**Four-finger pneumatic soft gripper with grip sensor**

**Who needs it**
- Builders of sprue pickers and small pick-and-place robots, who fit it to their own arms.
- Their parts are small, light and easily marked, and arrive out of place by some millimetres. The controller must know whether a part is held.

**Work**
- Parts 10 to 35 mm across, up to 100 g, at up to 60 °C.
- Arm acceleration 10 m/s², in any attitude.
- Grip closes within 0.5 s; 1 million grips per head.

**Overshoot**
- The mount yields by at least 8 mm and presses on the part with no more than 8 N.
- Free play of the gripper's axis, at the height of the fingertips: 1 mm either way at most.

**Fits into**
- Bracket: hole of 12.2 to 12.5 mm in 3 to 6 mm plate, for M12 x 1 mounts and nuts.
- The head takes an M10 x 1 male nose, 10 mm long, as on customers' own fittings. It changes on the machine with hand tools.
- Hose: 6 x 4 mm. Each gripper ships with three mounts: one hose from behind; hoses crossing behind the bracket, to feed a next gripper; hoses from the side below it. The last holds the fingers' angle within 3 degrees.

**Air**
- Regulated, from 0.5 bar below to 0.5 bar above atmosphere. Full payload at 0.5 bar.
- A failed regulator can give 0.9 bar of vacuum, which must do no damage.

**Signal**
- Analogue input, 5 V through 10 kilohm, 1 mA at most. It shows a held part even at 0.2 bar.
- Bare wire ends that reach a terminal 400 mm away.

**Size and mass**
- Within 60 mm diameter (lead apart) and 120 mm height, mount included.
- 120 g at most with any mount fitted.

**Volume and making**
- 2,000 a year.
- We have machining, sheet metal, plastics and rubber moulding, printing and assembly. Suppliers cover castings, springs, plating, extrusions, electronics and standard parts.

# The design

**1. What the grip must do**

Lifting 100 g at 10 m/s² takes 0.1 × (9.8 + 10) = 2.0 N. With four fingers and an assumed friction of 0.6, each must press with 2.0 / (4 × 0.6) = 0.83 N. On a 25 mm lever from root to tip that is 0.021 N m per finger.

The fingers stand 34 mm apart at rest. Each tip moves 12 mm inward for a 10 mm part, and a little outward to pass a 35 mm one.

**2. One vacuum chamber above the fingers**

The obvious alternative is a pressure bladder in each finger. Around a 35 mm part, a 60 mm circle leaves 12.5 mm per finger. The sensor stack takes 4.6 mm, and two 2.2 mm walls leave only 3.5 mm for air. It would also need four thin mould cores.

I put one chamber in a bell above the fingers instead. Vacuum lifts its floor, and floor and finger roots turn together about the skirt. It drives all four fingers at once, without pivots. Vacuum also presses the lid's joint shut, where pressure would peel it. A 0.03 bar puff should spread the fingers by about 2 degrees.

**3. A skirt that hinges**

The chamber is 36.6 mm across at the top and widens to 46.6 mm in the 51 mm skirt, which leaves a 2.2 mm wall. A straight 36.6 mm chamber would leave 7.2 mm there, about 35 times as stiff in bending (thickness cubed). The floor is a dome, 2.2 mm thick in the middle, with two crossed ribs from finger to finger, which carry its lift to the roots.

At 0.5 bar the floor sees 0.05 × π × 23.3² = 85 N, or 21 N per finger. At about 7.5 mm from the root this gives 0.16 N m before the rubber takes its share. I estimate that 0.08 N m remains at a 10 mm part, or 3.2 N at the tip, against the 0.021 N m needed.

The fingers are 17 mm wide, with nearly radial flanks. Their tip corners are bevelled, so neighbours clear by more than 1 mm on a 10 mm part.

**4. A separate lid that also limits the travel**

A one-piece bell would trap its 46.6 mm core behind a 9 mm mouth. I leave the top open at 36.6 mm: the rubber stretches 27% to release the core, and a crown closes the bell.

The crown's spigot reaches 16.5 mm down. It backs the thin upper wall, making 5 to 6 mm together. Its foot stands nearly 10 mm above the floor, to catch it before the skirt can fold at 0.9 bar. Four notches let air pass under it.

Bell, crown and sensor pad are silicone, 70 Shore A in the bell, which suits warm parts. At 2,000 a year, compression moulds are enough.

**5. A port that seals without depending on feel**

Rubber can't hold a thread, so a brass insert is moulded into the crown. The stem's nose bottoms on a flat seat inside it. At 2 N m the thread pulls about 2 / (0.2 × 0.010) = 1,000 N, or 40 MPa on the 25 mm² ring. The stem's shoulder then squeezes the 3 mm of rubber above the insert by 0.6 mm and no more. That is the air seal.

**6. Sensing in one finger**

A pressure switch would show vacuum, not a part. I put a 7.6 mm force-sensing film low in one finger, where small parts touch, on a 0.8 mm FR4 board. A ridged silicone pad hangs over it from its upper end and leans on it through a 4 mm puck. Without that free tongue, the bonded edges would carry much of the grip past the film.

The two cores are soldered through the board and potted in a slot in the finger. A pull on the lead goes into the board, which bears on the finger beside the slot.

**7. Mounts that yield**

Feeding air through the fixed sleeve would need sliding seals. I run it through the moving rod, and the hose moves with it.

| Mount | Rod | Stroke | Spring force |
|---|---|---|---|
| Rear hose | round, 6.94 mm | 8.5 mm | 4.3 to 6.4 N |
| Tee | round, 6.94 mm | 9.5 mm | 4.3 to 6.3 N |
| Side hose | hexagon, 6.4 mm | 9.5 mm | 4.3 to 6.3 N |

Upside down at 10 m/s², head and part load the spring with up to 1.9 × 19.8 / 9.8 = 3.8 N. A preload of 2 N would let the head sink by some 4 to 7 mm. So the springs are long and soft: 0.6 mm stainless wire, 9.5 mm across, with 6.5 or 7.5 active coils, pressed from 33.5 to 16 mm or from 40.5 to 20.5 mm when fitted. A collar on each rod ends the stroke before the push reaches 8 N, and 1.8 or 4.7 mm before the coils close. The round rods swivel. The hexagon holds the angle within about 1.6 degrees.

Each M12 x 1 sleeve is 16.5 mm long. The round rods' 0.06 mm of play becomes 0.3 mm at the tips, and the hexagon's 0.1 mm becomes 0.6 mm across its flats and 0.7 mm toward its corners.

**8. Making**

- Bell, crown, pad: compression moulded silicone. The bell's outer mould parts leave first, then it is peeled off its cores. The crown is pressed round the primed insert.
- Insert: turned brass with a thread relief, so that a single-point thread is full to its end and the nose reaches the seat.
- Rods, tee block, end cap: turned from brass hexagon bar, which leaves the spanner flats. The side rod's shank is milled.
- Sleeves: turned brass, the two round bores reamed, the hexagonal one broached. All stem brass is nickel plated.
- Springs: coiled, ends closed, then pressed shut once so that they don't shorten in use; force within 10%.
- Bought: film, lead, potting, M12 x 1 nuts, M5 hose barbs with captive washers.

**9. Assembly and service**

1. Bond the crown into the bell with neutral-curing (alkoxy) silicone, which leaves brass and copper alone. Leak test.
2. Stick and solder the film to the board. Thread the cores through the finger and solder them.
3. Bond the pad by its rails and root only, seat board and pad in the recess, and pot the slot.
4. Run two nuts onto each sleeve. Slide spring and greased sleeve onto the rear and side rods. The free spring reaches past the rod's end, so press the sleeve on and hold it there, against 4.3 N, for the next step.
5. Fit the end cap, then the barbs of both, with medium thread locker. The tee goes into the box as loose parts, with a small tube of the locker. The customer clamps its greased sleeve in the bracket, pushes the rod with its spring through from the fingers' side, and screws in first the block, then the barbs. Once its barbs are in, no spanner reaches the tee block's flats.
6. Screw one stem into the port with low-strength sealant. For a head change, hold the rod with a 12 mm spanner and turn the head by hand, so that the hoses don't wind up. On the side mount the barbs keep a spanner off the flats, but the clamped sleeve holds the rod.
7. Test grip and signal on 10, 20 and 35 mm gauges. Tie the lead to the bracket with a loop for the stroke.

**10. Check against the brief**

| Target | Verdict |
|---|---|
| 10 to 35 mm parts | To be tested on gauges; 32 degrees inward and 2 outward give an opening of 8.9 to 35.4 mm |
| Parts out of place by some millimetres | Missed on the largest: 0.2 mm a side round a 35 mm part; the fingers must stand further apart or spread wider |
| 100 g at 10 m/s², 0.5 bar | To be tested; estimated hold 4 × 3.2 × 0.6 = 7.7 N against 2.0 N |
| 0.9 bar vacuum | To be tested |
| 0.5 bar above atmosphere | Not shown: it pushes the floor down with 85 N and loads the lid's joint; skirt and joint to be worked out and tested before release, or the supply needs a relief valve |
| Closing in 0.5 s | To be tested; less than 25 cm³ of free air has to leave the chamber |
| 1 million grips; 60 °C; no marks | To be tested |
| Yield 8 mm | Met: 8.5 and 9.5 mm |
| Press 8 N at most | To be tested; about 7.2 N with the head's weight, 7.9 N if the spring is 10% strong |
| Tip play 1 mm; angle 3 degrees | Met with the hexagon's 0.1 mm of play: 0.7 mm at most; 1.6 degrees. Tolerances and plating must keep that play below 0.14 mm |
| Any attitude | Not shown: upside down at 10 m/s² the weight of 1.8 to 1.9 N doubles to 3.8 N at most, and the preload is 4.3 N, or just under 3.9 N if the spring is 10% weak. That leaves about 1% on an estimated weight, so weigh the heads; unless they are lighter, the springs need a closer tolerance. Grip with the head sideways to be tested |
| Bracket hole | Met: two nuts and a 6 mm plate take 12 of the sleeve's 16.5 mm; the tee's 12 mm block doesn't pass, so we supply block and barbs loose, to be screwed in with thread locker once the sleeve is in the bracket |
| M10 x 1 nose; 6 x 4 hose; three hose routes | Met: the seat takes a 10 mm nose with the boss squeezed by 0.6 mm; 5 mm barbs for the 4 mm bore, at the rear, across behind the bracket and at the side below it |
| Head change with hand tools | To be tested: a 12 mm spanner on the round rods, by hand alone on the side mount; about 3 N m to undo |
| Signal at 0.2 bar | To be tested; about 0.6 N from a 10 mm part, on a film that starts at 0.2 N; the film's share on larger parts is still to be worked out |
| 1 mA; 400 mm lead | Met: 0.5 mA; 500 mm |
| 60 x 120 mm | Met: 52 mm with fingers spread; 108.4 mm |
| 120 g | To be weighed; estimated 93 g with the rear mount, about 108 g with the others |

The model shows the tee as it is used, with its block and barbs fitted.

Trade-offs I accept:

- The board stiffens its finger, so a small part sits about 1 mm off centre at 0.4 bar and nearly 2 mm at 0.5 bar.
- On large parts the film's share depends on where they touch. It is a grip signal, not a gauge.
- Loss of vacuum drops the part, so the cell must hold vacuum during a stop.
- On the side mount, the 9 mm washers overhang the 8 mm block and dent the rubber boss slightly.

design.py (build123d, millimetres) builds the pieces and their assembly, and ends with product, the parts list, where each made piece names the folder of its shop programs. Its other words: bodies: what moves as one, the first standing still; joins: how the copies of a body hold; joints: a tree, each at 0 in the pose drawn; stops: copies that meet at the end of a range; springs: their two ends; cables: drawn only; order: each copy with the way it comes from, and how far; show: about six seconds of the product at work; stands: false if it is held, hung or bolted down; mounted: what a wall, door or bench holds; beside: lies by the product; in_place: wound, tied or threaded where it sits; limbs: a latch, tab or flap that bends as part of its piece; carries: the load of its use; yearly: how many are made in a year; spec: the ratings, loads, sizes and flows of such a product; drives: what moves each axis; tools: tool points with their payload.

FILE: design.py
"""Four-finger silicone vacuum gripper with grip sensor, and its three buffer stems."""

import math

from build123d import *


# Bell; heights are measured from the fingertips
HEIGHT, ROOT_Z = 59, 26
TOP_D, TOP_ROUND = 40, 4.5
BOSS_D, BOSS_H, BOSS_ROUND, MOUTH_D = 13.5, 2, 0.4, 9
TOP_Z = HEIGHT - BOSS_H
SEAM_Z = TOP_Z - TOP_ROUND
WAIST_D, WAIST_Z, WAIST_ROUND = 42, 42, 5
SKIRT_D, SKIRT_Z, SKIRT_ROUND = 51, 33, 1.5
CHAMBER_D, CHAMBER_ROUND = 36.6, 2
SKIRT_WALL, FLOOR_T = 2.2, 2.2  # thin enough to hinge, and to strip from the core
FLARE_Z0, FLARE_Z1 = 32, 40  # the chamber narrows between these, and the wall thickens toward the waist
DOME_D, DOME_Z = 42, 22  # the floor that the vacuum lifts
RIB_W, RIB_Z = 2.5, 21  # crossed ribs from finger to finger

# Fingers
FINGERS = 4
SPAN, OPENING = 50, 34
FINGER_W, FINGER_T, FINGER_GAP = 17, 7, 16
LAND_Z0, LAND_Z1, LAND_BACK = 1, 5.5, 21  # flat gripping land
TIP_GAP, BEVEL_Z = 20, 5  # the tip's inner corners are bevelled, so that neighbours meet only when the lands are 8.4 apart
HOLLOW_D, HOLLOW_Z = 39, 14  # the inner face at its deepest
HEEL_D, HEEL_Z = 33, 24.5  # where that face runs into the floor
ROOT_ROUND, EDGE_ROUND = 1, 0.5
SECTOR = 60  # of the ring, from which a finger is cut
HINGE_R = (SPAN - FINGER_T) / 2
CLOSE, SPREAD = 32, 2  # degrees: inward to an opening of 8.9, past a part of 10; outward to pass one of 35
VACUUM_BAR, PAYLOAD_KG = 0.5, 0.1

# Crown and port insert
PORT_D, FINE_PITCH = 10, 1  # M10 x 1
CEILING_Z = 49.5
SPIGOT_L, SPIGOT_WALL, FOOT_ROUND = 16.5, 3.5, 1  # lap in the bell, which keeps its wall round; its foot stops the floor before the skirt can fold
NOTCHES, NOTCH_W = 4, 2  # in the foot: air passes while the floor lies on it
PILOT_L, BOND, GLUE_BED = 3, 0.05, 0.5  # the spigot's pilot centres it; below that, room for the adhesive
PORT_Z, INSERT_L, HUB_D = 56, 9.5, 14  # the insert's upper face is the crown's origin
FLANGE_D, FLANGE_T, FLANGE_Z = 22, 2.5, 5.5  # keeps the crown flat under vacuum, and is small enough to let it shrink in the mould
SEAT_BORE_D, RELIEF_D, RELIEF_L = 6, 10.2, 2  # the stem's nose is tightened on a flat seat at the foot of the thread
KEY_HOLES, KEY_D, KEY_PCD = 8, 2, 18  # the rubber locks through them
MOUTH_FLARE = 1  # the mouth widens onto the insert's face
BOSS_SQUEEZE = 0.6  # by the stem's shoulder, when its nose is on the seat: the port's seal, a fifth of the rubber over the insert

# Sensor, in the finger on +x: a film on a stiff board, under a pad that hangs from its upper end
RECESS_X, RECESS_W = 21.6, 9.2
BOARD_W, BOARD_L, BOARD_T, BOARD_ROUND = 8.6, 20.6, 0.8, 1  # backs the film, and takes the lead's pull
FILM_D, FILM_T, FILM_Z = 7.6, 0.3, 4.2  # force-sensing film, low in the tip, where small parts touch
TAIL_W, TAIL_L, TAB_W, TAB_L, TAB_PITCH = 6.4, 12, 1.4, 2, 2.54  # the tabs are cropped
FILM_ROOM, PUCK_D, PUCK_GAP = 0.5, 4, 0.1  # the room is open at the tip, and vents the film; the puck stays inside its active 5
PAD_ROOT_Z, PAD_BED, PAD_PLAY, RAIL_W = 15, 0.2, 0.5, 0.9  # bonded above this height, on its flanks and two rails; below it the pad swings free
PAD_PROUD, PAD_LEAN = 0.8, 4  # the pad stands out of the finger, and leans back by these degrees
PAD_BEVEL = 1.5  # keeps the pad off its neighbours when the fingers close on nothing
RIDGES, RIDGE_Z, RIDGE_PITCH, RIDGE_R = 7, 1.5, 1.5, 0.5
FILM_X = RECESS_X - BOARD_T
WIRE_D, WIRE_Z = 1.4, 19.2
WIRE_SLOT_W, WIRE_SLOT_H, CORE_HOLE_D = 5.6, 3, 0.8

# Stems; heights are measured from the shoulder of the nose
STEM_L, NOSE_L = 50, 10
ROD_AF = 12
SLIDE_D, SLIDE_PLAY = 7, 0.06  # the rear-inlet rods are round, in a reamed bore, and swivel; work whose angle matters takes the side stem
SLIDE_AF, HEX_PLAY, HEX_BLANK_D = 6.5, 0.1, 7.5  # side rod, milled, in a broached bore
COLLAR_D, COLLAR_L, LONG_COLLAR_L = 8, 7.5, 11  # centres the spring; long enough to end the stroke before the push reaches 8 N and the coils close
AXIAL_HEX_L, TEE_HEX_L, SIDE_HEX_L = 6.5, 3, 8
NOSE_THREAD_L, TEE_THREAD_L = 8, 6
NECK_D, NECK_L = 8.6, 2  # thread relief
NOSE_BORE_D, NOSE_BORE_WEB, SIDE_BORE_D = 6.5, 1.5, 3
M5, M5_PITCH, M5_DRILL, M5_NECK = 5, 0.8, 4.2, 4  # barbs and tee block
M4, M4_PITCH, M4_DRILL, M4_NECK = 4, 0.7, 3.3, 3.1  # end cap
STUD_L, STUD_NECK_L, STUD_LEAD = 6.5, 1.5, 0.5
TAP_DEPTH, CAP_HOLE_L = 8, 10
SLEEVE_D, SLEEVE_L = 12, 16.5  # M12 x 1, for a bracket hole of 12.2 to 12.5; the tee's block and barbs are fitted once its sleeve is in the bracket
NUT_AF, NUT_T = 16, 3
AXIAL_NUTS, TEE_NUTS, SIDE_NUTS = (0.7, 8.7), (7, 13), (0.7, 10)  # from the sleeve's spring end
SPRING_D, SPRING_WIRE, SPRING_COILS = 9.5, 0.6, 6.5  # a preload of 4.3 N holds head and part upside down at 10 m/s²
SPRING_L, SPRING_FREE = 16, 33.5
LONG_SPRING_L, LONG_SPRING_COILS = 20.5, 7.5  # one active coil more, for the longer stroke
LONG_SPRING_FREE = 40.5
BLOCK_L = 10
BARB_AF, BARB_HEX_D, BARB_HEX_L, BARB_L = 7, 8, 2.5, 10
BARB_D, BARB_NECK_D, BARB_PITCH, BARB_LAND, BARB_BORE_D = 5, 4.2, 3, 0.5, 2.2  # for 6 x 4 hose
WASHER_D, WASHER_BORE_D, WASHER_T = 9, 4.2, 1  # captive in the barb's neck; steel under a thin red coat, so on the axial stem it bears the rod's return
CAP_AF, CAP_L = 8, 5
LEAD_IN, THREAD_LEAD, HEX_BEVEL, DRILL_POINT = 0.3, 0.7, 30, 140
EDGE_BREAK = 0.1  # at the rear of a round rod and of a sleeve, where seal and stop need the face

AXIAL_ROD_L = AXIAL_HEX_L + SPRING_L + SLEEVE_L
TEE_ROD_L = TEE_HEX_L + LONG_SPRING_L + SLEEVE_L
SIDE_ROD_L = SIDE_HEX_L + LONG_SPRING_L + SLEEVE_L
STROKE, LONG_STROKE = SPRING_L - COLLAR_L, LONG_SPRING_L - LONG_COLLAR_L
SHOULDER_Z = HEIGHT - BOSS_SQUEEZE  # the axial stem is screwed into the port, as in use
INSERT_Z = PORT_Z - INSERT_L
SEAT_Z = SHOULDER_Z - NOSE_L - INSERT_Z  # from the insert's lower face
SPARE_X, SIDE_STEM_Y, TEE_STEM_Y = 112, -12, 45  # where the other two stems lie

# Lead, 500 long: (x, z) from the finger to the hank, and round one turn of the hank, up its left side first
LEAD_OUT = [(30.3, 20.8), (34.2, 25.6)]
HANK = [(35.8, 33), (35.7, 44), (31.8, 57), (29.2, 69), (30.9, 73.6), (34.6, 75.2), (38.3, 73.6), (40, 69), (39.4, 57), (39.5, 44), (42.6, 32), (45.2, 21), (43.5, 16.4), (39.8, 14.8), (36.1, 16.4), (34.4, 21)]
HANK_TURNS = (0, 6, 6, 2)  # how far each turn's two loops stand back from the first's
HANK_PITCH, HANK_FAN, LOOP_REACH = 2.2, 0.5, 23
STRIPPED, CORE_D = [(-1, 0.5), (-2.2, -0.3), (-3.5, -2), (-5.2, -4.2)], 0.5  # the bare end, from where the insulation stops
TIE_X, TIE_Z, TIE_W, TIE_DEPTH = 37.6, 45.5, 9.5, 12.5
TIE_WIRE, TIE_TURNS, TIE_END = 1.3, 2.5, 2.5


def corner(across_flats):
    """The radius of a hexagon's corners."""
    return across_flats / math.sqrt(3)


def outer_r(z):
    """Skirt and fingers lie on one slightly tapered cone."""
    return (SPAN + (SKIRT_D - SPAN) * z / SKIRT_Z) / 2


def nearest(vertices, x, y):
    return vertices.sort_by_distance((x, y, 0))[0]


def half_section(points):
    """A closed outline of (radius, z), to be revolved about z."""
    with BuildSketch(Plane.XZ) as section:
        with BuildLine():
            Polyline(*points, close=True)
        make_face()
    return section.sketch


def hexagon(across_flats, z):
    """A hexagon at height z, with two of its flats facing y."""
    with BuildSketch(Plane.XY.offset(z)) as section:
        RegularPolygon(across_flats / 2, 6, major_radius=False)
    return section.sketch


def hex_outline(across_flats, z0, z1, bevel=HEX_BEVEL):
    """(radius, z) over a hexagon whose corners are bevelled at both ends."""
    face, tip = across_flats / 2 - 0.1, corner(across_flats) + 0.1
    drop = (tip - face) * math.tan(math.radians(bevel))
    return [(face, z0), (tip, z0 + drop), (tip, z1 - drop), (face, z1)]


def nose_outline(thread_l):
    """(radius, z) of the M10 x 1 nose, from its tip to the shoulder; a short thread leaves a plain length behind its relief."""
    r, start = PORT_D / 2, thread_l - NOSE_L
    end = start + NECK_L
    return [(r - THREAD_LEAD, -NOSE_L), (r, THREAD_LEAD - NOSE_L), (r, start), (NECK_D / 2, start), (NECK_D / 2, end), *([(r, end), (r, 0)] if end < 0 else [])]


def stud_outline(d, neck_d):
    """(radius, z) of a threaded stud, from its tip to the shoulder."""
    return [(d / 2 - STUD_LEAD, -STUD_L), (d / 2, STUD_LEAD - STUD_L), (d / 2, -STUD_NECK_L), (neck_d / 2, -STUD_NECK_L), (neck_d / 2, 0)]


def drill_cone(d, pilot_d=0):
    """How far a drill's point runs on past its full diameter."""
    return (d - pilot_d) / 2 / math.tan(math.radians(DRILL_POINT / 2))


def barb_outline():
    """(radius, z) of the two ridges that hold the hose, from the hexagon to the tip."""
    neck, crest = BARB_NECK_D / 2, BARB_D / 2
    points = [(neck, BARB_HEX_L)]
    for foot in (BARB_L - 2 * BARB_PITCH, BARB_L - BARB_PITCH):
        points += [(neck, foot), (crest, foot + crest - neck), (crest, foot + crest - neck + BARB_LAND)]
    return points + [(neck, BARB_L)]


def window():
    """The room beside a finger's flank, which runs from the edge of the land out to the full width, rounded at the root."""
    inner = Vector(OPENING / 2, OPENING / 2 - FINGER_GAP / math.sqrt(2))
    outer = Vector(math.sqrt(SPAN**2 - FINGER_W**2) / 2, FINGER_W / 2)
    with BuildPart() as room:
        with BuildSketch(Plane(inner, x_dir=Vector(0, 0, 1).cross(outer - inner), z_dir=outer - inner)):
            RectangleRounded(SPAN, 2 * ROOT_Z, ROOT_ROUND, align=(Align.MIN, Align.CENTER))
        extrude(amount=SPAN, both=True)
        with BuildSketch(Plane.XZ.rotated((0, 0, -180 / FINGERS))):  # bevel of the land's corner
            Polygon((0, 0), (TIP_GAP / 2, 0), (FINGER_GAP / 2, BEVEL_Z), (0, BEVEL_Z), align=None)
        extrude(amount=-SPAN / 2)
    return room.part


def finger():
    """The finger on +x: a sector of a ring, hollowed inside, with a flat land at its tip."""
    tip_r, top, beside = SPAN / 2 - FINGER_T, ROOT_Z + FLOOR_T / 2, window()
    with BuildPart() as part:
        with BuildSketch(Plane.XZ.rotated((0, 0, -SECTOR / 2))):
            with BuildLine():
                Polyline((HEEL_D / 2, HEEL_Z), (HEEL_D / 2, top), (outer_r(top), top), (SPAN / 2, 0), (tip_r, 0), (tip_r, LAND_Z1))
                ThreePointArc((tip_r, LAND_Z1), (HOLLOW_D / 2, HOLLOW_Z), (HEEL_D / 2, HEEL_Z))
            make_face()
        revolve(axis=Axis.Z, revolution_arc=SECTOR)
        with BuildSketch(Plane.XZ):
            Polygon((tip_r + LAND_Z0 / 2, 0), (LAND_BACK, 0), (LAND_BACK, HOLLOW_Z), (OPENING / 2, LAND_Z1), (OPENING / 2, LAND_Z0), align=None)
        extrude(amount=FINGER_W / 2, both=True)
        add(beside, mode=Mode.SUBTRACT)
        mirror(beside, about=Plane.XZ, mode=Mode.SUBTRACT)
    return part.part


def chamber_section():
    """The closed room above the floor; it widens with the skirt, so that the skirt can hinge."""
    wide = SKIRT_D / 2 - SKIRT_WALL
    bends = [(CHAMBER_D / 2, FLARE_Z1), (wide, FLARE_Z0), (wide, ROOT_Z + FLOOR_T * 5 / 4)]
    with BuildSketch(Plane.XZ) as section:
        with BuildLine():
            Polyline((0, DOME_Z + FLOOR_T), (0, SEAM_Z), (CHAMBER_D / 2, SEAM_Z), *bends)
            TangentArc((0, DOME_Z + FLOOR_T), bends[-1], tangent=(1, 0))
        make_face()
        fillet([nearest(section.vertices(), *at) for at in bends], CHAMBER_ROUND)
    return section.sketch


def wire_slot():
    with BuildSketch(Plane.YZ.offset(RECESS_X)) as slot:
        with Locations((0, WIRE_Z)):
            SlotOverall(WIRE_SLOT_W, WIRE_SLOT_H)
    return slot.sketch


def on_rim(edge):
    """An outer edge of a window: up one finger, along the skirt's rim and down the next."""
    p = edge @ 0.5
    return 0.1 < p.Z < ROOT_Z + 0.01 and abs(math.hypot(p.X, p.Y) - outer_r(p.Z)) < 0.01 and min(abs(p.X), abs(p.Y)) > FINGER_W / 2 - 0.1


def bell_outside():
    """Wall, skirt, floor, fingers and ribs, with the chamber still filled."""
    one_finger = finger()
    with BuildPart() as bell:
        with BuildSketch(Plane.XZ) as section:
            with BuildLine():
                Polyline((DOME_D / 2, ROOT_Z), (outer_r(ROOT_Z), ROOT_Z), (SKIRT_D / 2, SKIRT_Z), (WAIST_D / 2, WAIST_Z), (TOP_D / 2, SEAM_Z), (0, SEAM_Z), (0, DOME_Z))
                TangentArc((0, DOME_Z), (DOME_D / 2, ROOT_Z), tangent=(1, 0))
            make_face()
            fillet(nearest(section.vertices(), SKIRT_D / 2, SKIRT_Z), SKIRT_ROUND)
            fillet(nearest(section.vertices(), WAIST_D / 2, WAIST_Z), WAIST_ROUND)
        revolve(axis=Axis.Z)
        with PolarLocations(0, FINGERS):
            add(one_finger)
        fillet([edge for edge in bell.edges() if on_rim(edge)], EDGE_ROUND)
        with BuildSketch(Plane.XY.offset(RIB_Z)):
            Rectangle(HOLLOW_D, RIB_W)
            Rectangle(RIB_W, HOLLOW_D)
        extrude(amount=ROOT_Z - RIB_Z)
        with Locations((RECESS_X, 0, 0)):  # recess for board, film and pad
            Box(FINGER_T, RECESS_W, RIB_Z, align=(Align.MAX, Align.CENTER, Align.MIN), mode=Mode.SUBTRACT)
        with Locations((OPENING / 2 + PAD_PROUD, 0, 0)):  # beside the pad the finger stands back, so that only the pad touches the work
            Box(FINGER_T, FINGER_W, HOLLOW_Z, align=(Align.MAX, Align.CENTER, Align.MIN), mode=Mode.SUBTRACT)
    return bell.part


def make_finger_bell():
    outside = bell_outside()
    with BuildPart() as bell:
        add(outside)
        revolve(chamber_section(), axis=Axis.Z, mode=Mode.SUBTRACT)
        extrude(wire_slot(), amount=FINGER_T, mode=Mode.SUBTRACT)
    return bell.part


def crown_section(held=0):
    """held: taken off the radius of rim and pilot, for the mould."""
    pilot_r, rim_r = CHAMBER_D / 2 - BOND - held, TOP_D / 2 - held
    bed_r, inside_r, foot = CHAMBER_D / 2 - GLUE_BED, CHAMBER_D / 2 - BOND - SPIGOT_WALL, SEAM_Z - SPIGOT_L
    with BuildSketch(Plane.XZ.shift_origin((0, 0, -PORT_Z))) as section:
        with BuildLine():
            Polyline(
                (rim_r, SEAM_Z), (pilot_r, SEAM_Z), (pilot_r, SEAM_Z - PILOT_L), (bed_r, SEAM_Z - PILOT_L - 2 * GLUE_BED), (bed_r, foot), (inside_r, foot), (inside_r, CEILING_Z),
                (HUB_D / 2, CEILING_Z), (HUB_D / 2, PORT_Z), (MOUTH_D / 2 + MOUTH_FLARE, PORT_Z), (MOUTH_D / 2, PORT_Z + MOUTH_FLARE), (MOUTH_D / 2, HEIGHT),
                (BOSS_D / 2, HEIGHT), (BOSS_D / 2, TOP_Z), (rim_r - TOP_ROUND, TOP_Z))
            RadiusArc((rim_r - TOP_ROUND, TOP_Z), (rim_r, SEAM_Z), TOP_ROUND)
        make_face()
        fillet(nearest(section.vertices(), inside_r, CEILING_Z), CHAMBER_ROUND)
        fillet([nearest(section.vertices(), *at) for at in ((MOUTH_D / 2, HEIGHT), (BOSS_D / 2, HEIGHT), (BOSS_D / 2, TOP_Z))], BOSS_ROUND)
        fillet([nearest(section.vertices(), r, foot) for r in (bed_r, inside_r)], FOOT_ROUND)
    return section.sketch


def crown_body(held=0):
    """The crown with the insert's room still filled."""
    with BuildPart() as crown:
        revolve(crown_section(held), axis=Axis.Z)
        with Locations((0, 0, SEAM_Z - SPIGOT_L - PORT_Z)), PolarLocations(CHAMBER_D / 2, NOTCHES, 180 / NOTCHES):
            Box(4 * SPIGOT_WALL, NOTCH_W, 2 * NOTCH_W, mode=Mode.SUBTRACT)
    return crown.part


def make_crown():
    body, insert = crown_body(), make_port_insert()
    with BuildPart() as crown:
        add(body)
        with Locations((0, 0, -INSERT_L)):
            add(insert, mode=Mode.SUBTRACT)
    return crown.part


def insert_outline():
    """(radius, z) of the insert, from the chamber's end to the port's."""
    hub, flange, top = HUB_D / 2, FLANGE_D / 2, FLANGE_Z + FLANGE_T
    return [(hub - LEAD_IN, 0), (hub, LEAD_IN), (hub, FLANGE_Z), (flange - LEAD_IN, FLANGE_Z), (flange, FLANGE_Z + LEAD_IN), (flange, top - LEAD_IN), (flange - LEAD_IN, top), (hub, top), (hub, INSERT_L)]


def make_port_insert():
    relief = SEAT_Z + RELIEF_L
    port = [(PORT_D / 2, INSERT_L), (PORT_D / 2, relief), (RELIEF_D / 2, relief), (RELIEF_D / 2, SEAT_Z), (SEAT_BORE_D / 2, SEAT_Z), (SEAT_BORE_D / 2, 0)]  # M10 x 1
    with BuildPart() as insert:
        revolve(half_section(insert_outline() + port), axis=Axis.Z)
        with PolarLocations(KEY_PCD / 2, KEY_HOLES):
            Hole(KEY_D / 2)
    return insert.part


def make_sensor_pad():
    """A tongue in the recess: its ridges touch the work, and it leans on the film by its puck alone."""
    face, back = OPENING / 2 + RIDGE_R, FILM_X - FILM_T - FILM_ROOM
    root_w, tongue_w = RECESS_W - 2 * PAD_BED, RECESS_W - 2 * PAD_PLAY
    first, up = Vector(face, RIDGE_Z), Vector(0, RIDGE_PITCH).rotate(Axis.Z, -PAD_LEAN)
    with BuildPart() as pad:
        with BuildSketch(Plane.XZ):
            with BuildLine():
                Polyline((HOLLOW_D / 2 - RIDGE_R, HOLLOW_Z), first + up * (RIDGES - 0.5), first - up / 2, (SPAN / 2 - FINGER_T, 0), (back, 0), (back, RIB_Z), (SPAN / 2 - FINGER_T, RIB_Z), close=True)
            make_face()
            with Locations(*(first + up * k for k in range(RIDGES))):
                Circle(RIDGE_R)
        extrude(amount=root_w / 2, both=True)
        with BuildSketch():  # the tongue is narrower than its root, and bevelled
            Rectangle(SPAN, RECESS_W)
            flank = [(OPENING / 2 - 1, tongue_w / 2 - PAD_BEVEL - 1), (OPENING / 2 + PAD_BEVEL, tongue_w / 2), (FILM_X, tongue_w / 2)]
            Polygon(*((x, -y) for x, y in flank), *reversed(flank), align=None, mode=Mode.SUBTRACT)
        extrude(amount=PAD_ROOT_Z, mode=Mode.SUBTRACT)
        with BuildSketch(Plane.YZ.offset(back)):  # rails, which stand on the board beside the film's tail
            with Locations((0, PAD_ROOT_Z)), GridLocations(root_w - RAIL_W, 0, 2, 1):
                Rectangle(RAIL_W, RIB_Z - PAD_ROOT_Z, align=(Align.CENTER, Align.MIN))
        extrude(amount=FILM_T + FILM_ROOM)
        with BuildSketch(Plane.YZ.offset(back)):
            with Locations((0, FILM_Z)):
                Circle(PUCK_D / 2)
        extrude(amount=FILM_ROOM - PUCK_GAP)
    return pad.part


def make_sensor_board():
    """Its y runs up the finger from the tip. Each core is soldered into a plated hole, and a track joins that to a tab of the film."""
    with BuildPart() as board:
        with BuildSketch():
            with Locations((0, RIB_Z / 2)):
                RectangleRounded(BOARD_W, BOARD_L, BOARD_ROUND)
            with Locations((0, WIRE_Z)), GridLocations(TAB_PITCH, 0, 2, 1):
                Circle(CORE_HOLE_D / 2, mode=Mode.SUBTRACT)
        extrude(amount=BOARD_T)
    return board.part


def make_force_sensor():
    with BuildPart() as film:
        with BuildSketch(Plane.YZ.offset(FILM_X)):
            with Locations((0, FILM_Z)):
                Circle(FILM_D / 2)
                Rectangle(TAIL_W, TAIL_L, align=(Align.CENTER, Align.MIN))
            with Locations((0, FILM_Z + TAIL_L)), GridLocations(TAB_PITCH, 0, 2, 1):  # solder tabs
                Rectangle(TAB_W, TAB_L, align=(Align.CENTER, Align.MIN))
        extrude(amount=-FILM_T)
    return film.part


def make_potting():
    """Room-cure silicone, which bonds to the cores' silicone insulation and keeps their bending away from the solder."""
    with BuildPart() as potting:
        extrude(wire_slot(), amount=FINGER_T)
        Cone(SPAN / 2, outer_r(ROOT_Z), ROOT_Z, align=(Align.CENTER, Align.CENTER, Align.MIN), mode=Mode.INTERSECT)
        with BuildSketch(Plane.YZ.offset(RECESS_X)):
            with Locations((0, WIRE_Z)), GridLocations(TAB_PITCH, 0, 2, 1):
                Circle(WIRE_D / 2)
        extrude(amount=FINGER_T, mode=Mode.SUBTRACT)
    return potting.part


def shank_outline(hex_l, collar_l, length, d, edge):
    """(radius, z) of a rod as turned, from the hexagon to its rear end."""
    collar = hex_l + collar_l
    return [(COLLAR_D / 2, hex_l), (COLLAR_D / 2, collar), (d / 2, collar), (d / 2, length - edge), (d / 2 - edge, length)]


def hollow_rod(hex_l, collar_l, thread_l, length):
    """The rod of a rear-inlet stem: the air runs through it from the M5 port to the nose."""
    step = hex_l - NOSE_BORE_WEB
    bore = [(M5 / 2, length), (M5 / 2, length - TAP_DEPTH), (M5_DRILL / 2, length - TAP_DEPTH), (M5_DRILL / 2, step + drill_cone(NOSE_BORE_D, M5_DRILL)), (NOSE_BORE_D / 2, step), (NOSE_BORE_D / 2, -NOSE_L)]
    with BuildPart() as rod:
        revolve(half_section([*nose_outline(thread_l), *hex_outline(ROD_AF, 0, hex_l), *shank_outline(hex_l, collar_l, length, SLIDE_D - SLIDE_PLAY, EDGE_BREAK), *bore]), axis=Axis.Z)
        extrude(hexagon(ROD_AF, -NOSE_L), amount=NOSE_L + length, mode=Mode.INTERSECT)
    return rod.part


def make_axial_rod():
    return hollow_rod(AXIAL_HEX_L, COLLAR_L, NOSE_THREAD_L, AXIAL_ROD_L)


def make_tee_rod():
    return hollow_rod(TEE_HEX_L, LONG_COLLAR_L, TEE_THREAD_L, TEE_ROD_L)


def make_side_rod():
    """The air enters its block from the side; its hexagonal shank can't turn in the sleeve."""
    collar, bore_end, floor = SIDE_HEX_L + LONG_COLLAR_L, SIDE_HEX_L / 2, SIDE_ROD_L - CAP_HOLE_L
    cap_hole = [(M4 / 2, SIDE_ROD_L), (M4 / 2, SIDE_ROD_L - TAP_DEPTH), (M4_DRILL / 2, SIDE_ROD_L - TAP_DEPTH), (M4_DRILL / 2, floor), (0, floor - drill_cone(M4_DRILL))]
    air_way = [(0, bore_end), (SIDE_BORE_D / 2, bore_end), (SIDE_BORE_D / 2, -NOSE_L)]
    with BuildPart() as rod:
        revolve(half_section([*nose_outline(NOSE_THREAD_L), *hex_outline(ROD_AF, 0, SIDE_HEX_L), *shank_outline(SIDE_HEX_L, LONG_COLLAR_L, SIDE_ROD_L, HEX_BLANK_D, LEAD_IN), *cap_hole, *air_way]), axis=Axis.Z)
        extrude(hexagon(ROD_AF, -NOSE_L), amount=NOSE_L + SIDE_ROD_L, mode=Mode.INTERSECT)
        with BuildSketch(Plane.XY.offset(collar)):
            Circle(COLLAR_D)
            RegularPolygon((SLIDE_AF - HEX_PLAY) / 2, 6, major_radius=False, mode=Mode.SUBTRACT)
        extrude(amount=SIDE_ROD_L - collar, mode=Mode.SUBTRACT)
        with Locations(Plane.XZ * Pos(0, SIDE_HEX_L / 2)):
            Hole(M5 / 2)  # M5 ports
    return rod.part


def sleeve_outline():
    r = SLEEVE_D / 2
    return [(r - THREAD_LEAD, 0), (r, THREAD_LEAD), (r, SLEEVE_L - THREAD_LEAD), (r - THREAD_LEAD, SLEEVE_L)]


def sleeve_bore(d):
    """(radius, z) of a sleeve's bore, from the rear to the lead-in that takes the rod."""
    return [(d / 2 + EDGE_BREAK, SLEEVE_L), (d / 2, SLEEVE_L - EDGE_BREAK), (d / 2, LEAD_IN), (d / 2 + LEAD_IN, 0)]


def make_guide_sleeve():
    with BuildPart() as sleeve:
        revolve(half_section(sleeve_outline() + sleeve_bore(SLIDE_D)), axis=Axis.Z)
    return sleeve.part


def make_hex_sleeve():
    with BuildPart() as sleeve:
        revolve(half_section(sleeve_outline() + sleeve_bore(SLIDE_AF)), axis=Axis.Z)
        extrude(hexagon(SLIDE_AF, 0), amount=SLEEVE_L, mode=Mode.SUBTRACT)
    return sleeve.part


def make_lock_nut():
    with BuildPart() as nut:
        revolve(half_section([(0, 0), *hex_outline(NUT_AF, 0, NUT_T, HEX_BEVEL / 2), (0, NUT_T)]), axis=Axis.Z)
        extrude(hexagon(NUT_AF, 0), amount=NUT_T, mode=Mode.INTERSECT)
        Hole(SLEEVE_D / 2)  # M12 x 1
    return nut.part


def make_end_cap():
    """Tight on the side rod's end; it keeps the rod in its sleeve."""
    with BuildPart() as cap:
        revolve(half_section([(0, -STUD_L), *stud_outline(M4, M4_NECK), *hex_outline(CAP_AF, 0, CAP_L), (0, CAP_L)]), axis=Axis.Z)
        extrude(hexagon(CAP_AF, -STUD_L), amount=STUD_L + CAP_L, mode=Mode.INTERSECT)
    return cap.part


def make_tee_block():
    """Screws into the tee rod in place of a barb."""
    bore_end = BLOCK_L / 2
    with BuildPart() as block:
        revolve(half_section([(BARB_BORE_D / 2, -STUD_L), *stud_outline(M5, M5_NECK), *hex_outline(ROD_AF, 0, BLOCK_L), (0, BLOCK_L), (0, bore_end), (BARB_BORE_D / 2, bore_end)]), axis=Axis.Z)
        extrude(hexagon(ROD_AF, -STUD_L), amount=STUD_L + BLOCK_L, mode=Mode.INTERSECT)
        with Locations(Plane.XZ * Pos(0, BLOCK_L / 2)):
            Hole(M5 / 2)  # M5 ports
    return block.part


def make_hose_barb():
    rim = BARB_HEX_D / 2
    with BuildPart() as barb:
        revolve(half_section([(0, -STUD_L), *stud_outline(M5, M5_NECK), (rim, 0), (rim, BARB_HEX_L - LEAD_IN), (rim - LEAD_IN, BARB_HEX_L), *barb_outline(), (0, BARB_L)]), axis=Axis.Z)
        extrude(hexagon(BARB_AF, -STUD_L), amount=STUD_L + BARB_L, mode=Mode.INTERSECT)
        Hole(BARB_BORE_D / 2)
    return barb.part


def tube(outer_d, inner_d, length):
    with BuildPart() as part:
        with BuildSketch():
            Circle(outer_d / 2)
            Circle(inner_d / 2, mode=Mode.SUBTRACT)
        extrude(amount=length)
    return part.part


def make_sealing_washer():
    return tube(WASHER_D, WASHER_BORE_D, WASHER_T)


def make_spring():
    return tube(SPRING_D, SPRING_D - 2 * SPRING_WIRE, SPRING_L)


def make_long_spring():
    return tube(SPRING_D, SPRING_D - 2 * SPRING_WIRE, LONG_SPRING_L)


def lying(y, nut_z):
    """A stem on the table: it rests on the flat of its first nut, and tips until a corner of its hexagon touches."""
    tip = math.degrees(math.atan((NUT_AF / 2 - corner(ROD_AF)) / nut_z))
    return Pos(SPARE_X - nut_z, y, 0) * Rot(0, tip, 0) * Location(Plane((nut_z, 0, NUT_AF / 2), x_dir=(0, 0, 1), z_dir=(-1, 0, 0)))


# Each stem's frame: origin at the shoulder of its nose, z toward its rear
AXIAL = Pos(0, 0, SHOULDER_Z)
TEE = lying(TEE_STEM_Y, TEE_ROD_L - SLEEVE_L + TEE_NUTS[0])
SIDE = lying(SIDE_STEM_Y, SIDE_ROD_L - SLEEVE_L + SIDE_NUTS[0])
AXIAL_SLEEVE = AXIAL * Pos(0, 0, AXIAL_ROD_L - SLEEVE_L)
TEE_SLEEVE = TEE * Pos(0, 0, TEE_ROD_L - SLEEVE_L)
SIDE_SLEEVE = SIDE * Pos(0, 0, SIDE_ROD_L - SLEEVE_L)
NUT_PLACES = [sleeve * Pos(0, 0, z) * Rot(0, 0, 30) for sleeve, nuts in ((AXIAL_SLEEVE, AXIAL_NUTS), (TEE_SLEEVE, TEE_NUTS), (SIDE_SLEEVE, SIDE_NUTS)) for z in nuts]
CROSS_PORTS = [TEE * Pos(0, 0, TEE_ROD_L + BLOCK_L / 2), SIDE * Pos(0, 0, SIDE_HEX_L / 2)]
PORTS = [AXIAL * Pos(0, 0, AXIAL_ROD_L), *(middle * Rot(turn, 0, 0) * Pos(0, 0, ROD_AF / 2) for middle in CROSS_PORTS for turn in (90, -90))]

if __name__ == "__main__":
    guide_sleeve, lock_nut, long_spring, washer, barb = make_guide_sleeve(), make_lock_nut(), make_long_spring(), make_sealing_washer(), make_hose_barb()
    assembly = Compound(children=[
        Location() * make_finger_bell(),  # Finger bell-1
        Pos(0, 0, PORT_Z) * make_crown(),  # Crown-1
        Pos(0, 0, INSERT_Z) * make_port_insert(),  # Port insert-1
        Location(Plane((RECESS_X, 0, 0), x_dir=(0, -1, 0), z_dir=(-1, 0, 0))) * make_sensor_board(),  # Sensor board-1
        Location() * make_force_sensor(),  # Force sensor-1
        Location() * make_sensor_pad(),  # Sensor pad-1
        Location() * make_potting(),  # Potting-1
        AXIAL * make_axial_rod(),  # Axial rod-1
        TEE * make_tee_rod(),  # Tee rod-1
        SIDE * make_side_rod(),  # Side rod-1
        AXIAL * Pos(0, 0, AXIAL_HEX_L) * make_spring(),  # Spring-1
        TEE * Pos(0, 0, TEE_HEX_L) * long_spring,  # Long spring-1
        SIDE * Pos(0, 0, SIDE_HEX_L) * long_spring,  # Long spring-2
        AXIAL_SLEEVE * guide_sleeve,  # Guide sleeve-1
        TEE_SLEEVE * guide_sleeve,  # Guide sleeve-2
        SIDE_SLEEVE * make_hex_sleeve(),  # Hex sleeve-1
        *[place * lock_nut for place in NUT_PLACES],  # Lock nut
        TEE * Pos(0, 0, TEE_ROD_L) * make_tee_block(),  # Tee block-1
        SIDE * Pos(0, 0, SIDE_ROD_L) * make_end_cap(),  # End cap-1
        *[port * washer for port in PORTS],  # Sealing washer
        *[port * Pos(0, 0, WASHER_T) * barb for port in PORTS],  # Hose barb
    ])


def at(place, z=0):
    """The point z along a place's axis."""
    return list((place * Pos(0, 0, z)).position)


def way(place, sign=1):
    return list(place.z_axis.direction * sign)


def thread(male, d, pitch, start, end):
    """A thread along z, or between two points."""
    start, end = ([0, 0, p] if isinstance(p, (int, float)) else list(p) for p in (start, end))
    return {"male": male, "d": d, "pitch": pitch, "from": start, "to": end}


def nose_thread(thread_l):
    return thread(True, PORT_D, FINE_PITCH, -NOSE_L, thread_l - NOSE_L)


def cross_thread(z):
    return thread(False, M5, M5_PITCH, (0, -ROD_AF / 2, z), (0, ROD_AF / 2, z))


def brass(folder, *threads):
    return {"folder": folder, "material": "brass C360", "finish": "nickel", "threads": list(threads)}


def silicone(folder):
    return {"folder": folder, "material": "silicone", "finish": ORANGE}


def copies(name, *numbers):
    return [f"{name}-{n}" for n in numbers]


def finger_limb(k):
    """Finger k + 1 bends inward about its root."""
    turn = Rot(0, 0, k * 360 / FINGERS)
    corners = [(turn * Pos(x, y, z)).position for x, y, z in ((HEEL_D / 2 - 1, -FINGER_W / 2 - 2, -1), (SKIRT_D / 2 + 1, FINGER_W / 2 + 2, HEEL_Z))]
    box = [[pick(a, b) for a, b in zip(*corners)] for pick in (min, max)]
    return {"name": f"finger {k + 1}", "of": "Finger bell-1", "box": box, "at": at(turn * Pos(HINGE_R, 0, ROOT_Z)), "axis": list(turn.y_axis.direction), "range": [-SPREAD, CLOSE],
            "with": [] if k else ["Sensor board-1", "Force sensor-1", "Sensor pad-1", "Potting-1"]}


def fingers_at(angle):
    return {f"finger {k + 1}": angle for k in range(FINGERS)}


def cable(d, finish, points):
    ways = [(b - a).normalized() for a, b in zip([points[0], *points], [*points[1:], points[-1]])]
    return {"d": d, "finish": finish, "through": [["gripper", list(p), list(w)] for p, w in zip(points, ways)]}


def core_points(side):
    """One core of the lead, from its hole in the board through the finger and round the hank, whose turns lie one before the other."""
    apart = Vector(0, 2, -1).normalized() * side * WIRE_D / 2
    points = [Vector(x, side * TAB_PITCH / 2, WIRE_Z) for x in (RECESS_X, SKIRT_D / 2)] + [Vector(x, 0, z) + apart for x, z in LEAD_OUT]
    for turn, short in enumerate(HANK_TURNS):
        back = (len(HANK_TURNS) - 1) / 2 - turn
        for x, z in HANK:
            fan = -back * HANK_FAN * (z - TIE_Z) / (TIE_Z - WIRE_Z)
            points.append(Vector(x + fan, back * HANK_PITCH, z - short * max(-1, min((z - TIE_Z) / LOOP_REACH, 1))) + apart)
    return points[:-1]


def core(side, colour):
    points = core_points(side)
    bare = [points[-1], *(points[-1] + Vector(x, side * k * CORE_D, z) for k, (x, z) in enumerate(STRIPPED))]
    return [cable(WIRE_D, colour, points), cable(CORE_D, "tin", bare)]


def twist_tie():
    turns = [k / 8 for k in range(round(8 * TIE_TURNS) + 1)]
    wound = [Vector(TIE_X - TIE_W / 2 * math.cos(t * math.tau), -TIE_DEPTH / 2 * math.sin(t * math.tau), TIE_Z + (t - TIE_TURNS / 2) * TIE_WIRE) for t in turns]
    return cable(TIE_WIRE, "black plastic", [wound[0] + Vector(-1, 1, 0.5) * TIE_END, *wound, wound[-1] + Vector(1, 1, 0.5) * TIE_END])


def buffer(name, kind, rod, place, stroke):
    return {"name": name, "type": kind, "on": "sleeves", "moves": rod, "at": at(place), "axis": way(place), "range": [0, stroke]}


def coil(copy, rod, place, hex_l, length):
    return {"copy": copy, "from": [rod, at(place, hex_l)], "to": ["sleeves", at(place, hex_l + length)]}


def put(copy, place, travel, sign=1):
    return {"put": [copy], "from": way(place, sign), "travel": travel}


def port_steps(*numbers):
    """Each barb is screwed in with its captive washer."""
    return [{"put": [f"Hose barb-{n}", f"Sealing washer-{n}"], "from": way(PORTS[n - 1]), "travel": STUD_L + 2} for n in numbers]


def stem_steps(name, place, rod, spring, sleeve, nuts):
    """The nuts go on the sleeve; spring and sleeve go on the rod."""
    return [{"group": name, "steps": [{"put": [sleeve]}, *(put(f"Lock nut-{n}", place, SLEEVE_L + 1) for n in nuts)]},
            {"put": [rod]}, put(spring, place, STEM_L), put(f"@{name}", place, STEM_L)]


ORANGE = "#ff6a38 rubber"  # 70 Shore A
BARB = "M5 hose barb for 6 x 4 hose, nickel-plated brass, with captive gasket of NBR-coated stainless steel"
TEE_STEM = ["Tee rod-1", "Tee block-1", *copies("Sealing washer", 2, 3), *copies("Hose barb", 2, 3)]
SIDE_STEM = ["Side rod-1", "End cap-1", *copies("Sealing washer", 4, 5), *copies("Hose barb", 4, 5)]

product = {
    "name": "Four-finger silicone soft gripper with grip sensor",
    "yearly": 2000,
    "pieces": {
        "Finger bell": silicone("finger_bell"),
        "Crown": silicone("crown"),
        "Sensor pad": silicone("sensor_pad"),
        "Port insert": {**brass("port_insert", thread(False, PORT_D, FINE_PITCH, INSERT_L, SEAT_Z + RELIEF_L)), "finish": "brass"},
        "Sensor board": {"folder": "sensor_board", "material": "FR4", "finish": "green plastic"},
        "Force sensor": {"bought": "force-sensing resistor 7.6 mm, self-adhesive, short tail with solder tabs, 0.2 to 20 N, 5 V 1 mA", "material": "PET", "finish": "black plastic", "grams": 0.1},
        "Potting": {"bought": "room-cure silicone potting, neutral-curing (alkoxy)", "material": "silicone", "finish": ORANGE, "grams": 0.1},
        "Axial rod": brass("axial_rod", nose_thread(NOSE_THREAD_L), thread(False, M5, M5_PITCH, AXIAL_ROD_L, AXIAL_ROD_L - TAP_DEPTH)),
        "Tee rod": brass("tee_rod", nose_thread(TEE_THREAD_L), thread(False, M5, M5_PITCH, TEE_ROD_L, TEE_ROD_L - TAP_DEPTH)),
        "Side rod": brass("side_rod", nose_thread(NOSE_THREAD_L), cross_thread(SIDE_HEX_L / 2), thread(False, M4, M4_PITCH, SIDE_ROD_L, SIDE_ROD_L - TAP_DEPTH)),
        "Guide sleeve": brass("guide_sleeve", thread(True, SLEEVE_D, FINE_PITCH, 0, SLEEVE_L)),
        "Hex sleeve": brass("hex_sleeve", thread(True, SLEEVE_D, FINE_PITCH, 0, SLEEVE_L)),
        "Lock nut": {"bought": "panel nut M12 x 1, 16 across flats, 3 thick, nickel-plated brass", "material": "brass C360", "finish": "nickel", "threads": [thread(False, SLEEVE_D, FINE_PITCH, 0, NUT_T)]},
        "Tee block": brass("tee_block", thread(True, M5, M5_PITCH, -STUD_L, -STUD_NECK_L), cross_thread(BLOCK_L / 2)),
        "End cap": brass("end_cap", thread(True, M4, M4_PITCH, -STUD_L, -STUD_NECK_L)),
        "Hose barb": {"bought": BARB, "material": "brass C360", "finish": "nickel", "threads": [thread(True, M5, M5_PITCH, -STUD_L, -STUD_NECK_L)]},
        "Spring": {"folder": "spring", "material": "stainless steel 304", "finish": "stainless steel"},
        "Long spring": {"folder": "long_spring", "material": "stainless steel 304", "finish": "stainless steel"},
        "Sealing washer": {"bought": BARB, "material": "stainless steel 304", "finish": "#b5303a paint"},
    },
    "bodies": {
        "sleeves": [*copies("Guide sleeve", 1, 2), "Hex sleeve-1", *copies("Lock nut", *range(1, 7))],
        "gripper": ["Axial rod-1", "Sealing washer-1", "Hose barb-1", "Port insert-1", "Crown-1", "Finger bell-1", "Sensor board-1", "Force sensor-1", "Sensor pad-1", "Potting-1"],
        "tee rod": TEE_STEM,
        "side rod": SIDE_STEM,
    },
    "joins": [
        ["Crown-1", "Port insert-1", "overmould"],
        ["Force sensor-1", "Sensor board-1", "solder"],  # by its tabs; its head sticks to the board
        ["Crown-1", "Finger bell-1", "glue"],  # neutral-curing (alkoxy) silicone adhesive, as are the next four; the board is primed for it
        ["Sensor board-1", "Finger bell-1", "glue"],
        ["Sensor pad-1", "Sensor board-1", "glue"],  # rails only
        ["Sensor pad-1", "Finger bell-1", "glue"],  # root only
        ["Potting-1", "Finger bell-1", "glue"],
        ["Axial rod-1", "Port insert-1", "glue"],  # low-strength PTFE thread sealant, so that the stem can be changed with the crown held by hand; tightened to 2 N m, nose on seat
        ["Tee block-1", "Tee rod-1", "glue"],  # this and all that follow: medium-strength thread locker and sealant, which a spanner undoes
        ["End cap-1", "Side rod-1", "glue"],
        *[[f"Hose barb-{n}", port, "glue"] for n, port in enumerate(("Axial rod-1", "Tee block-1", "Tee block-1", "Side rod-1", "Side rod-1"), 1)],
    ],
    "joints": [
        buffer("buffer", "turn-slide", "gripper", AXIAL, STROKE),
        buffer("tee buffer", "turn-slide", "tee rod", TEE, LONG_STROKE),
        buffer("side buffer", "slide", "side rod", SIDE, LONG_STROKE),
    ],
    "limbs": [finger_limb(k) for k in range(FINGERS)],
    "stops": [
        {"joint": "buffer.slide", "at": 0, "between": ["Sealing washer-1", "Guide sleeve-1"]},
        {"joint": "buffer.slide", "at": STROKE, "between": ["Axial rod-1", "Guide sleeve-1"]},
        {"joint": "tee buffer.slide", "at": 0, "between": ["Tee block-1", "Guide sleeve-2"]},
        {"joint": "tee buffer.slide", "at": LONG_STROKE, "between": ["Tee rod-1", "Guide sleeve-2"]},
        {"joint": "side buffer", "at": 0, "between": ["End cap-1", "Hex sleeve-1"]},
        {"joint": "side buffer", "at": LONG_STROKE, "between": ["Side rod-1", "Hex sleeve-1"]},
    ],
    "springs": [
        coil("Spring-1", "gripper", AXIAL, AXIAL_HEX_L, SPRING_L),
        coil("Long spring-1", "tee rod", TEE, TEE_HEX_L, LONG_SPRING_L),
        coil("Long spring-2", "side rod", SIDE, SIDE_HEX_L, LONG_SPRING_L),
    ],
    # Vacuum lifts the chamber's floor, and its ribs tilt the fingers inward. They close at about 0.13 bar.
    # At 0.4 bar (rated) each presses with about 2.5 N on a part of 10 and 4.3 N on one of 34; at 0.5 bar (peak) with 3.2 and 5.3 N.
    # At 0.2 bar a part of 10 gets 0.7 N, and nine tenths of that reach the film.
    "drives": [{"joint": "finger 1", "by": ["Crown-1", "Finger bell-1"], "rated": 0.06, "peak": 0.08, "speed": 135}],
    "carries": [{"on": ["Finger bell-1"], "newtons": PAYLOAD_KG * 9.81}],
    "spec": {
        "grams": 93,
        "size": [None, None, HEIGHT + STEM_L],
        "volts": 5,
        "mates": [["Guide sleeve-1", "M12x1"], ["Port insert-1", "M10x1"]],
        "flows": [{"of": "air", "bar": -VACUUM_BAR, "in": at(AXIAL, STEM_L - 1), "out": [0, 0, SKIRT_Z], "bore": BARB_BORE_D}],  # a dead end: the chamber has no other opening
    },
    "tools": [{"on": "Finger bell-1", "at": [0, 0, LAND_Z1], "payload_kg": PAYLOAD_KG}],
    # Supply: vacuum of 0.2 to 0.5 bar from the cell's ejector, regulator and valve, by hose to the barb; the cell also holds it during a stop.
    # Beyond 0.5 bar the floor lies on the crown's spigot, so an ejector's full 0.9 bar doesn't fold the skirt. A puff of 0.03 bar spreads the fingers.
    # The second barb of a tee or side stem feeds the next gripper, or is capped.
    # Rail: 5 V, under 1 mA, from the controller's input divider (10 k). The red core takes it to J1.1 of the sensor board and so to one tab of the film; the black core returns from the other, at J1.2.
    # The cores are 26 AWG, finely stranded, in silicone. A pull goes through the plated holes into the board, which bears on the finger round the slot.
    "cables": [*core(-1, "#d81e34 rubber"), *core(1, "black rubber"), twist_tie()],
    "order": [
        {"group": "crown", "steps": [{"put": ["Port insert-1"]}, {"put": ["Crown-1"], "from": [0, 0, 1], "travel": HEIGHT - SEAM_Z + SPIGOT_L}]},
        {"group": "sensor", "steps": [{"put": ["Sensor board-1"]}, *({"put": [copy], "from": [-1, 0, 0], "travel": FINGER_T} for copy in ("Force sensor-1", "Sensor pad-1"))]},  # the cores are already through the finger and soldered in
        {"group": "axial stem", "steps": [*stem_steps("axial sleeve", AXIAL, "Axial rod-1", "Spring-1", "Guide sleeve-1", (1, 2)), *port_steps(1)]},
        {"group": "tee stem", "steps": [*stem_steps("tee sleeve", TEE, "Tee rod-1", "Long spring-1", "Guide sleeve-2", (3, 4)), put("Tee block-1", TEE, STUD_L + 2), *port_steps(2, 3)]},  # supplied loose; the customer puts it together in the bracket
        {"group": "side stem", "steps": [*stem_steps("side sleeve", SIDE, "Side rod-1", "Long spring-2", "Hex sleeve-1", (5, 6)), put("End cap-1", SIDE, STUD_L + 2), *port_steps(4, 5)]},
        {"put": ["Finger bell-1"]},
        {"put": ["@crown"], "from": [0, 0, 1], "travel": SPIGOT_L + 2},
        {"put": ["@sensor"], "path": [[-FINGER_T, 0, 0], [0, 0, -ROOT_Z]]},
        {"put": ["Potting-1"], "in_place": "poured"},
        put("@axial stem", AXIAL, NOSE_L + 2),
        {"put": ["@tee stem"], "from": [0, 0, 1], "travel": NUT_AF},
        {"put": ["@side stem"], "from": [0, 0, 1], "travel": NUT_AF},
    ],
    "show": [
        {"move": fingers_at(-SPREAD), "seconds": 0.5},
        {"move": {"buffer.slide": STROKE}, "seconds": 1},
        {"move": fingers_at(CLOSE), "seconds": 1.2},
        {"move": {"buffer.slide": 0}, "seconds": 1.3},
        {"move": fingers_at(-SPREAD), "seconds": 1.2},
        {"move": fingers_at(0), "seconds": 0.8},
    ],
    "stands": False,
    "mounted": copies("Lock nut", 1, 2),  # they clamp the user's bracket, here 5 thick; on the spare stems they are only run on
    "beside": [*TEE_STEM, *SIDE_STEM, "Guide sleeve-2", "Hex sleeve-1", *copies("Lock nut", 3, 4, 5, 6), *copies("Long spring", 1, 2)],
}
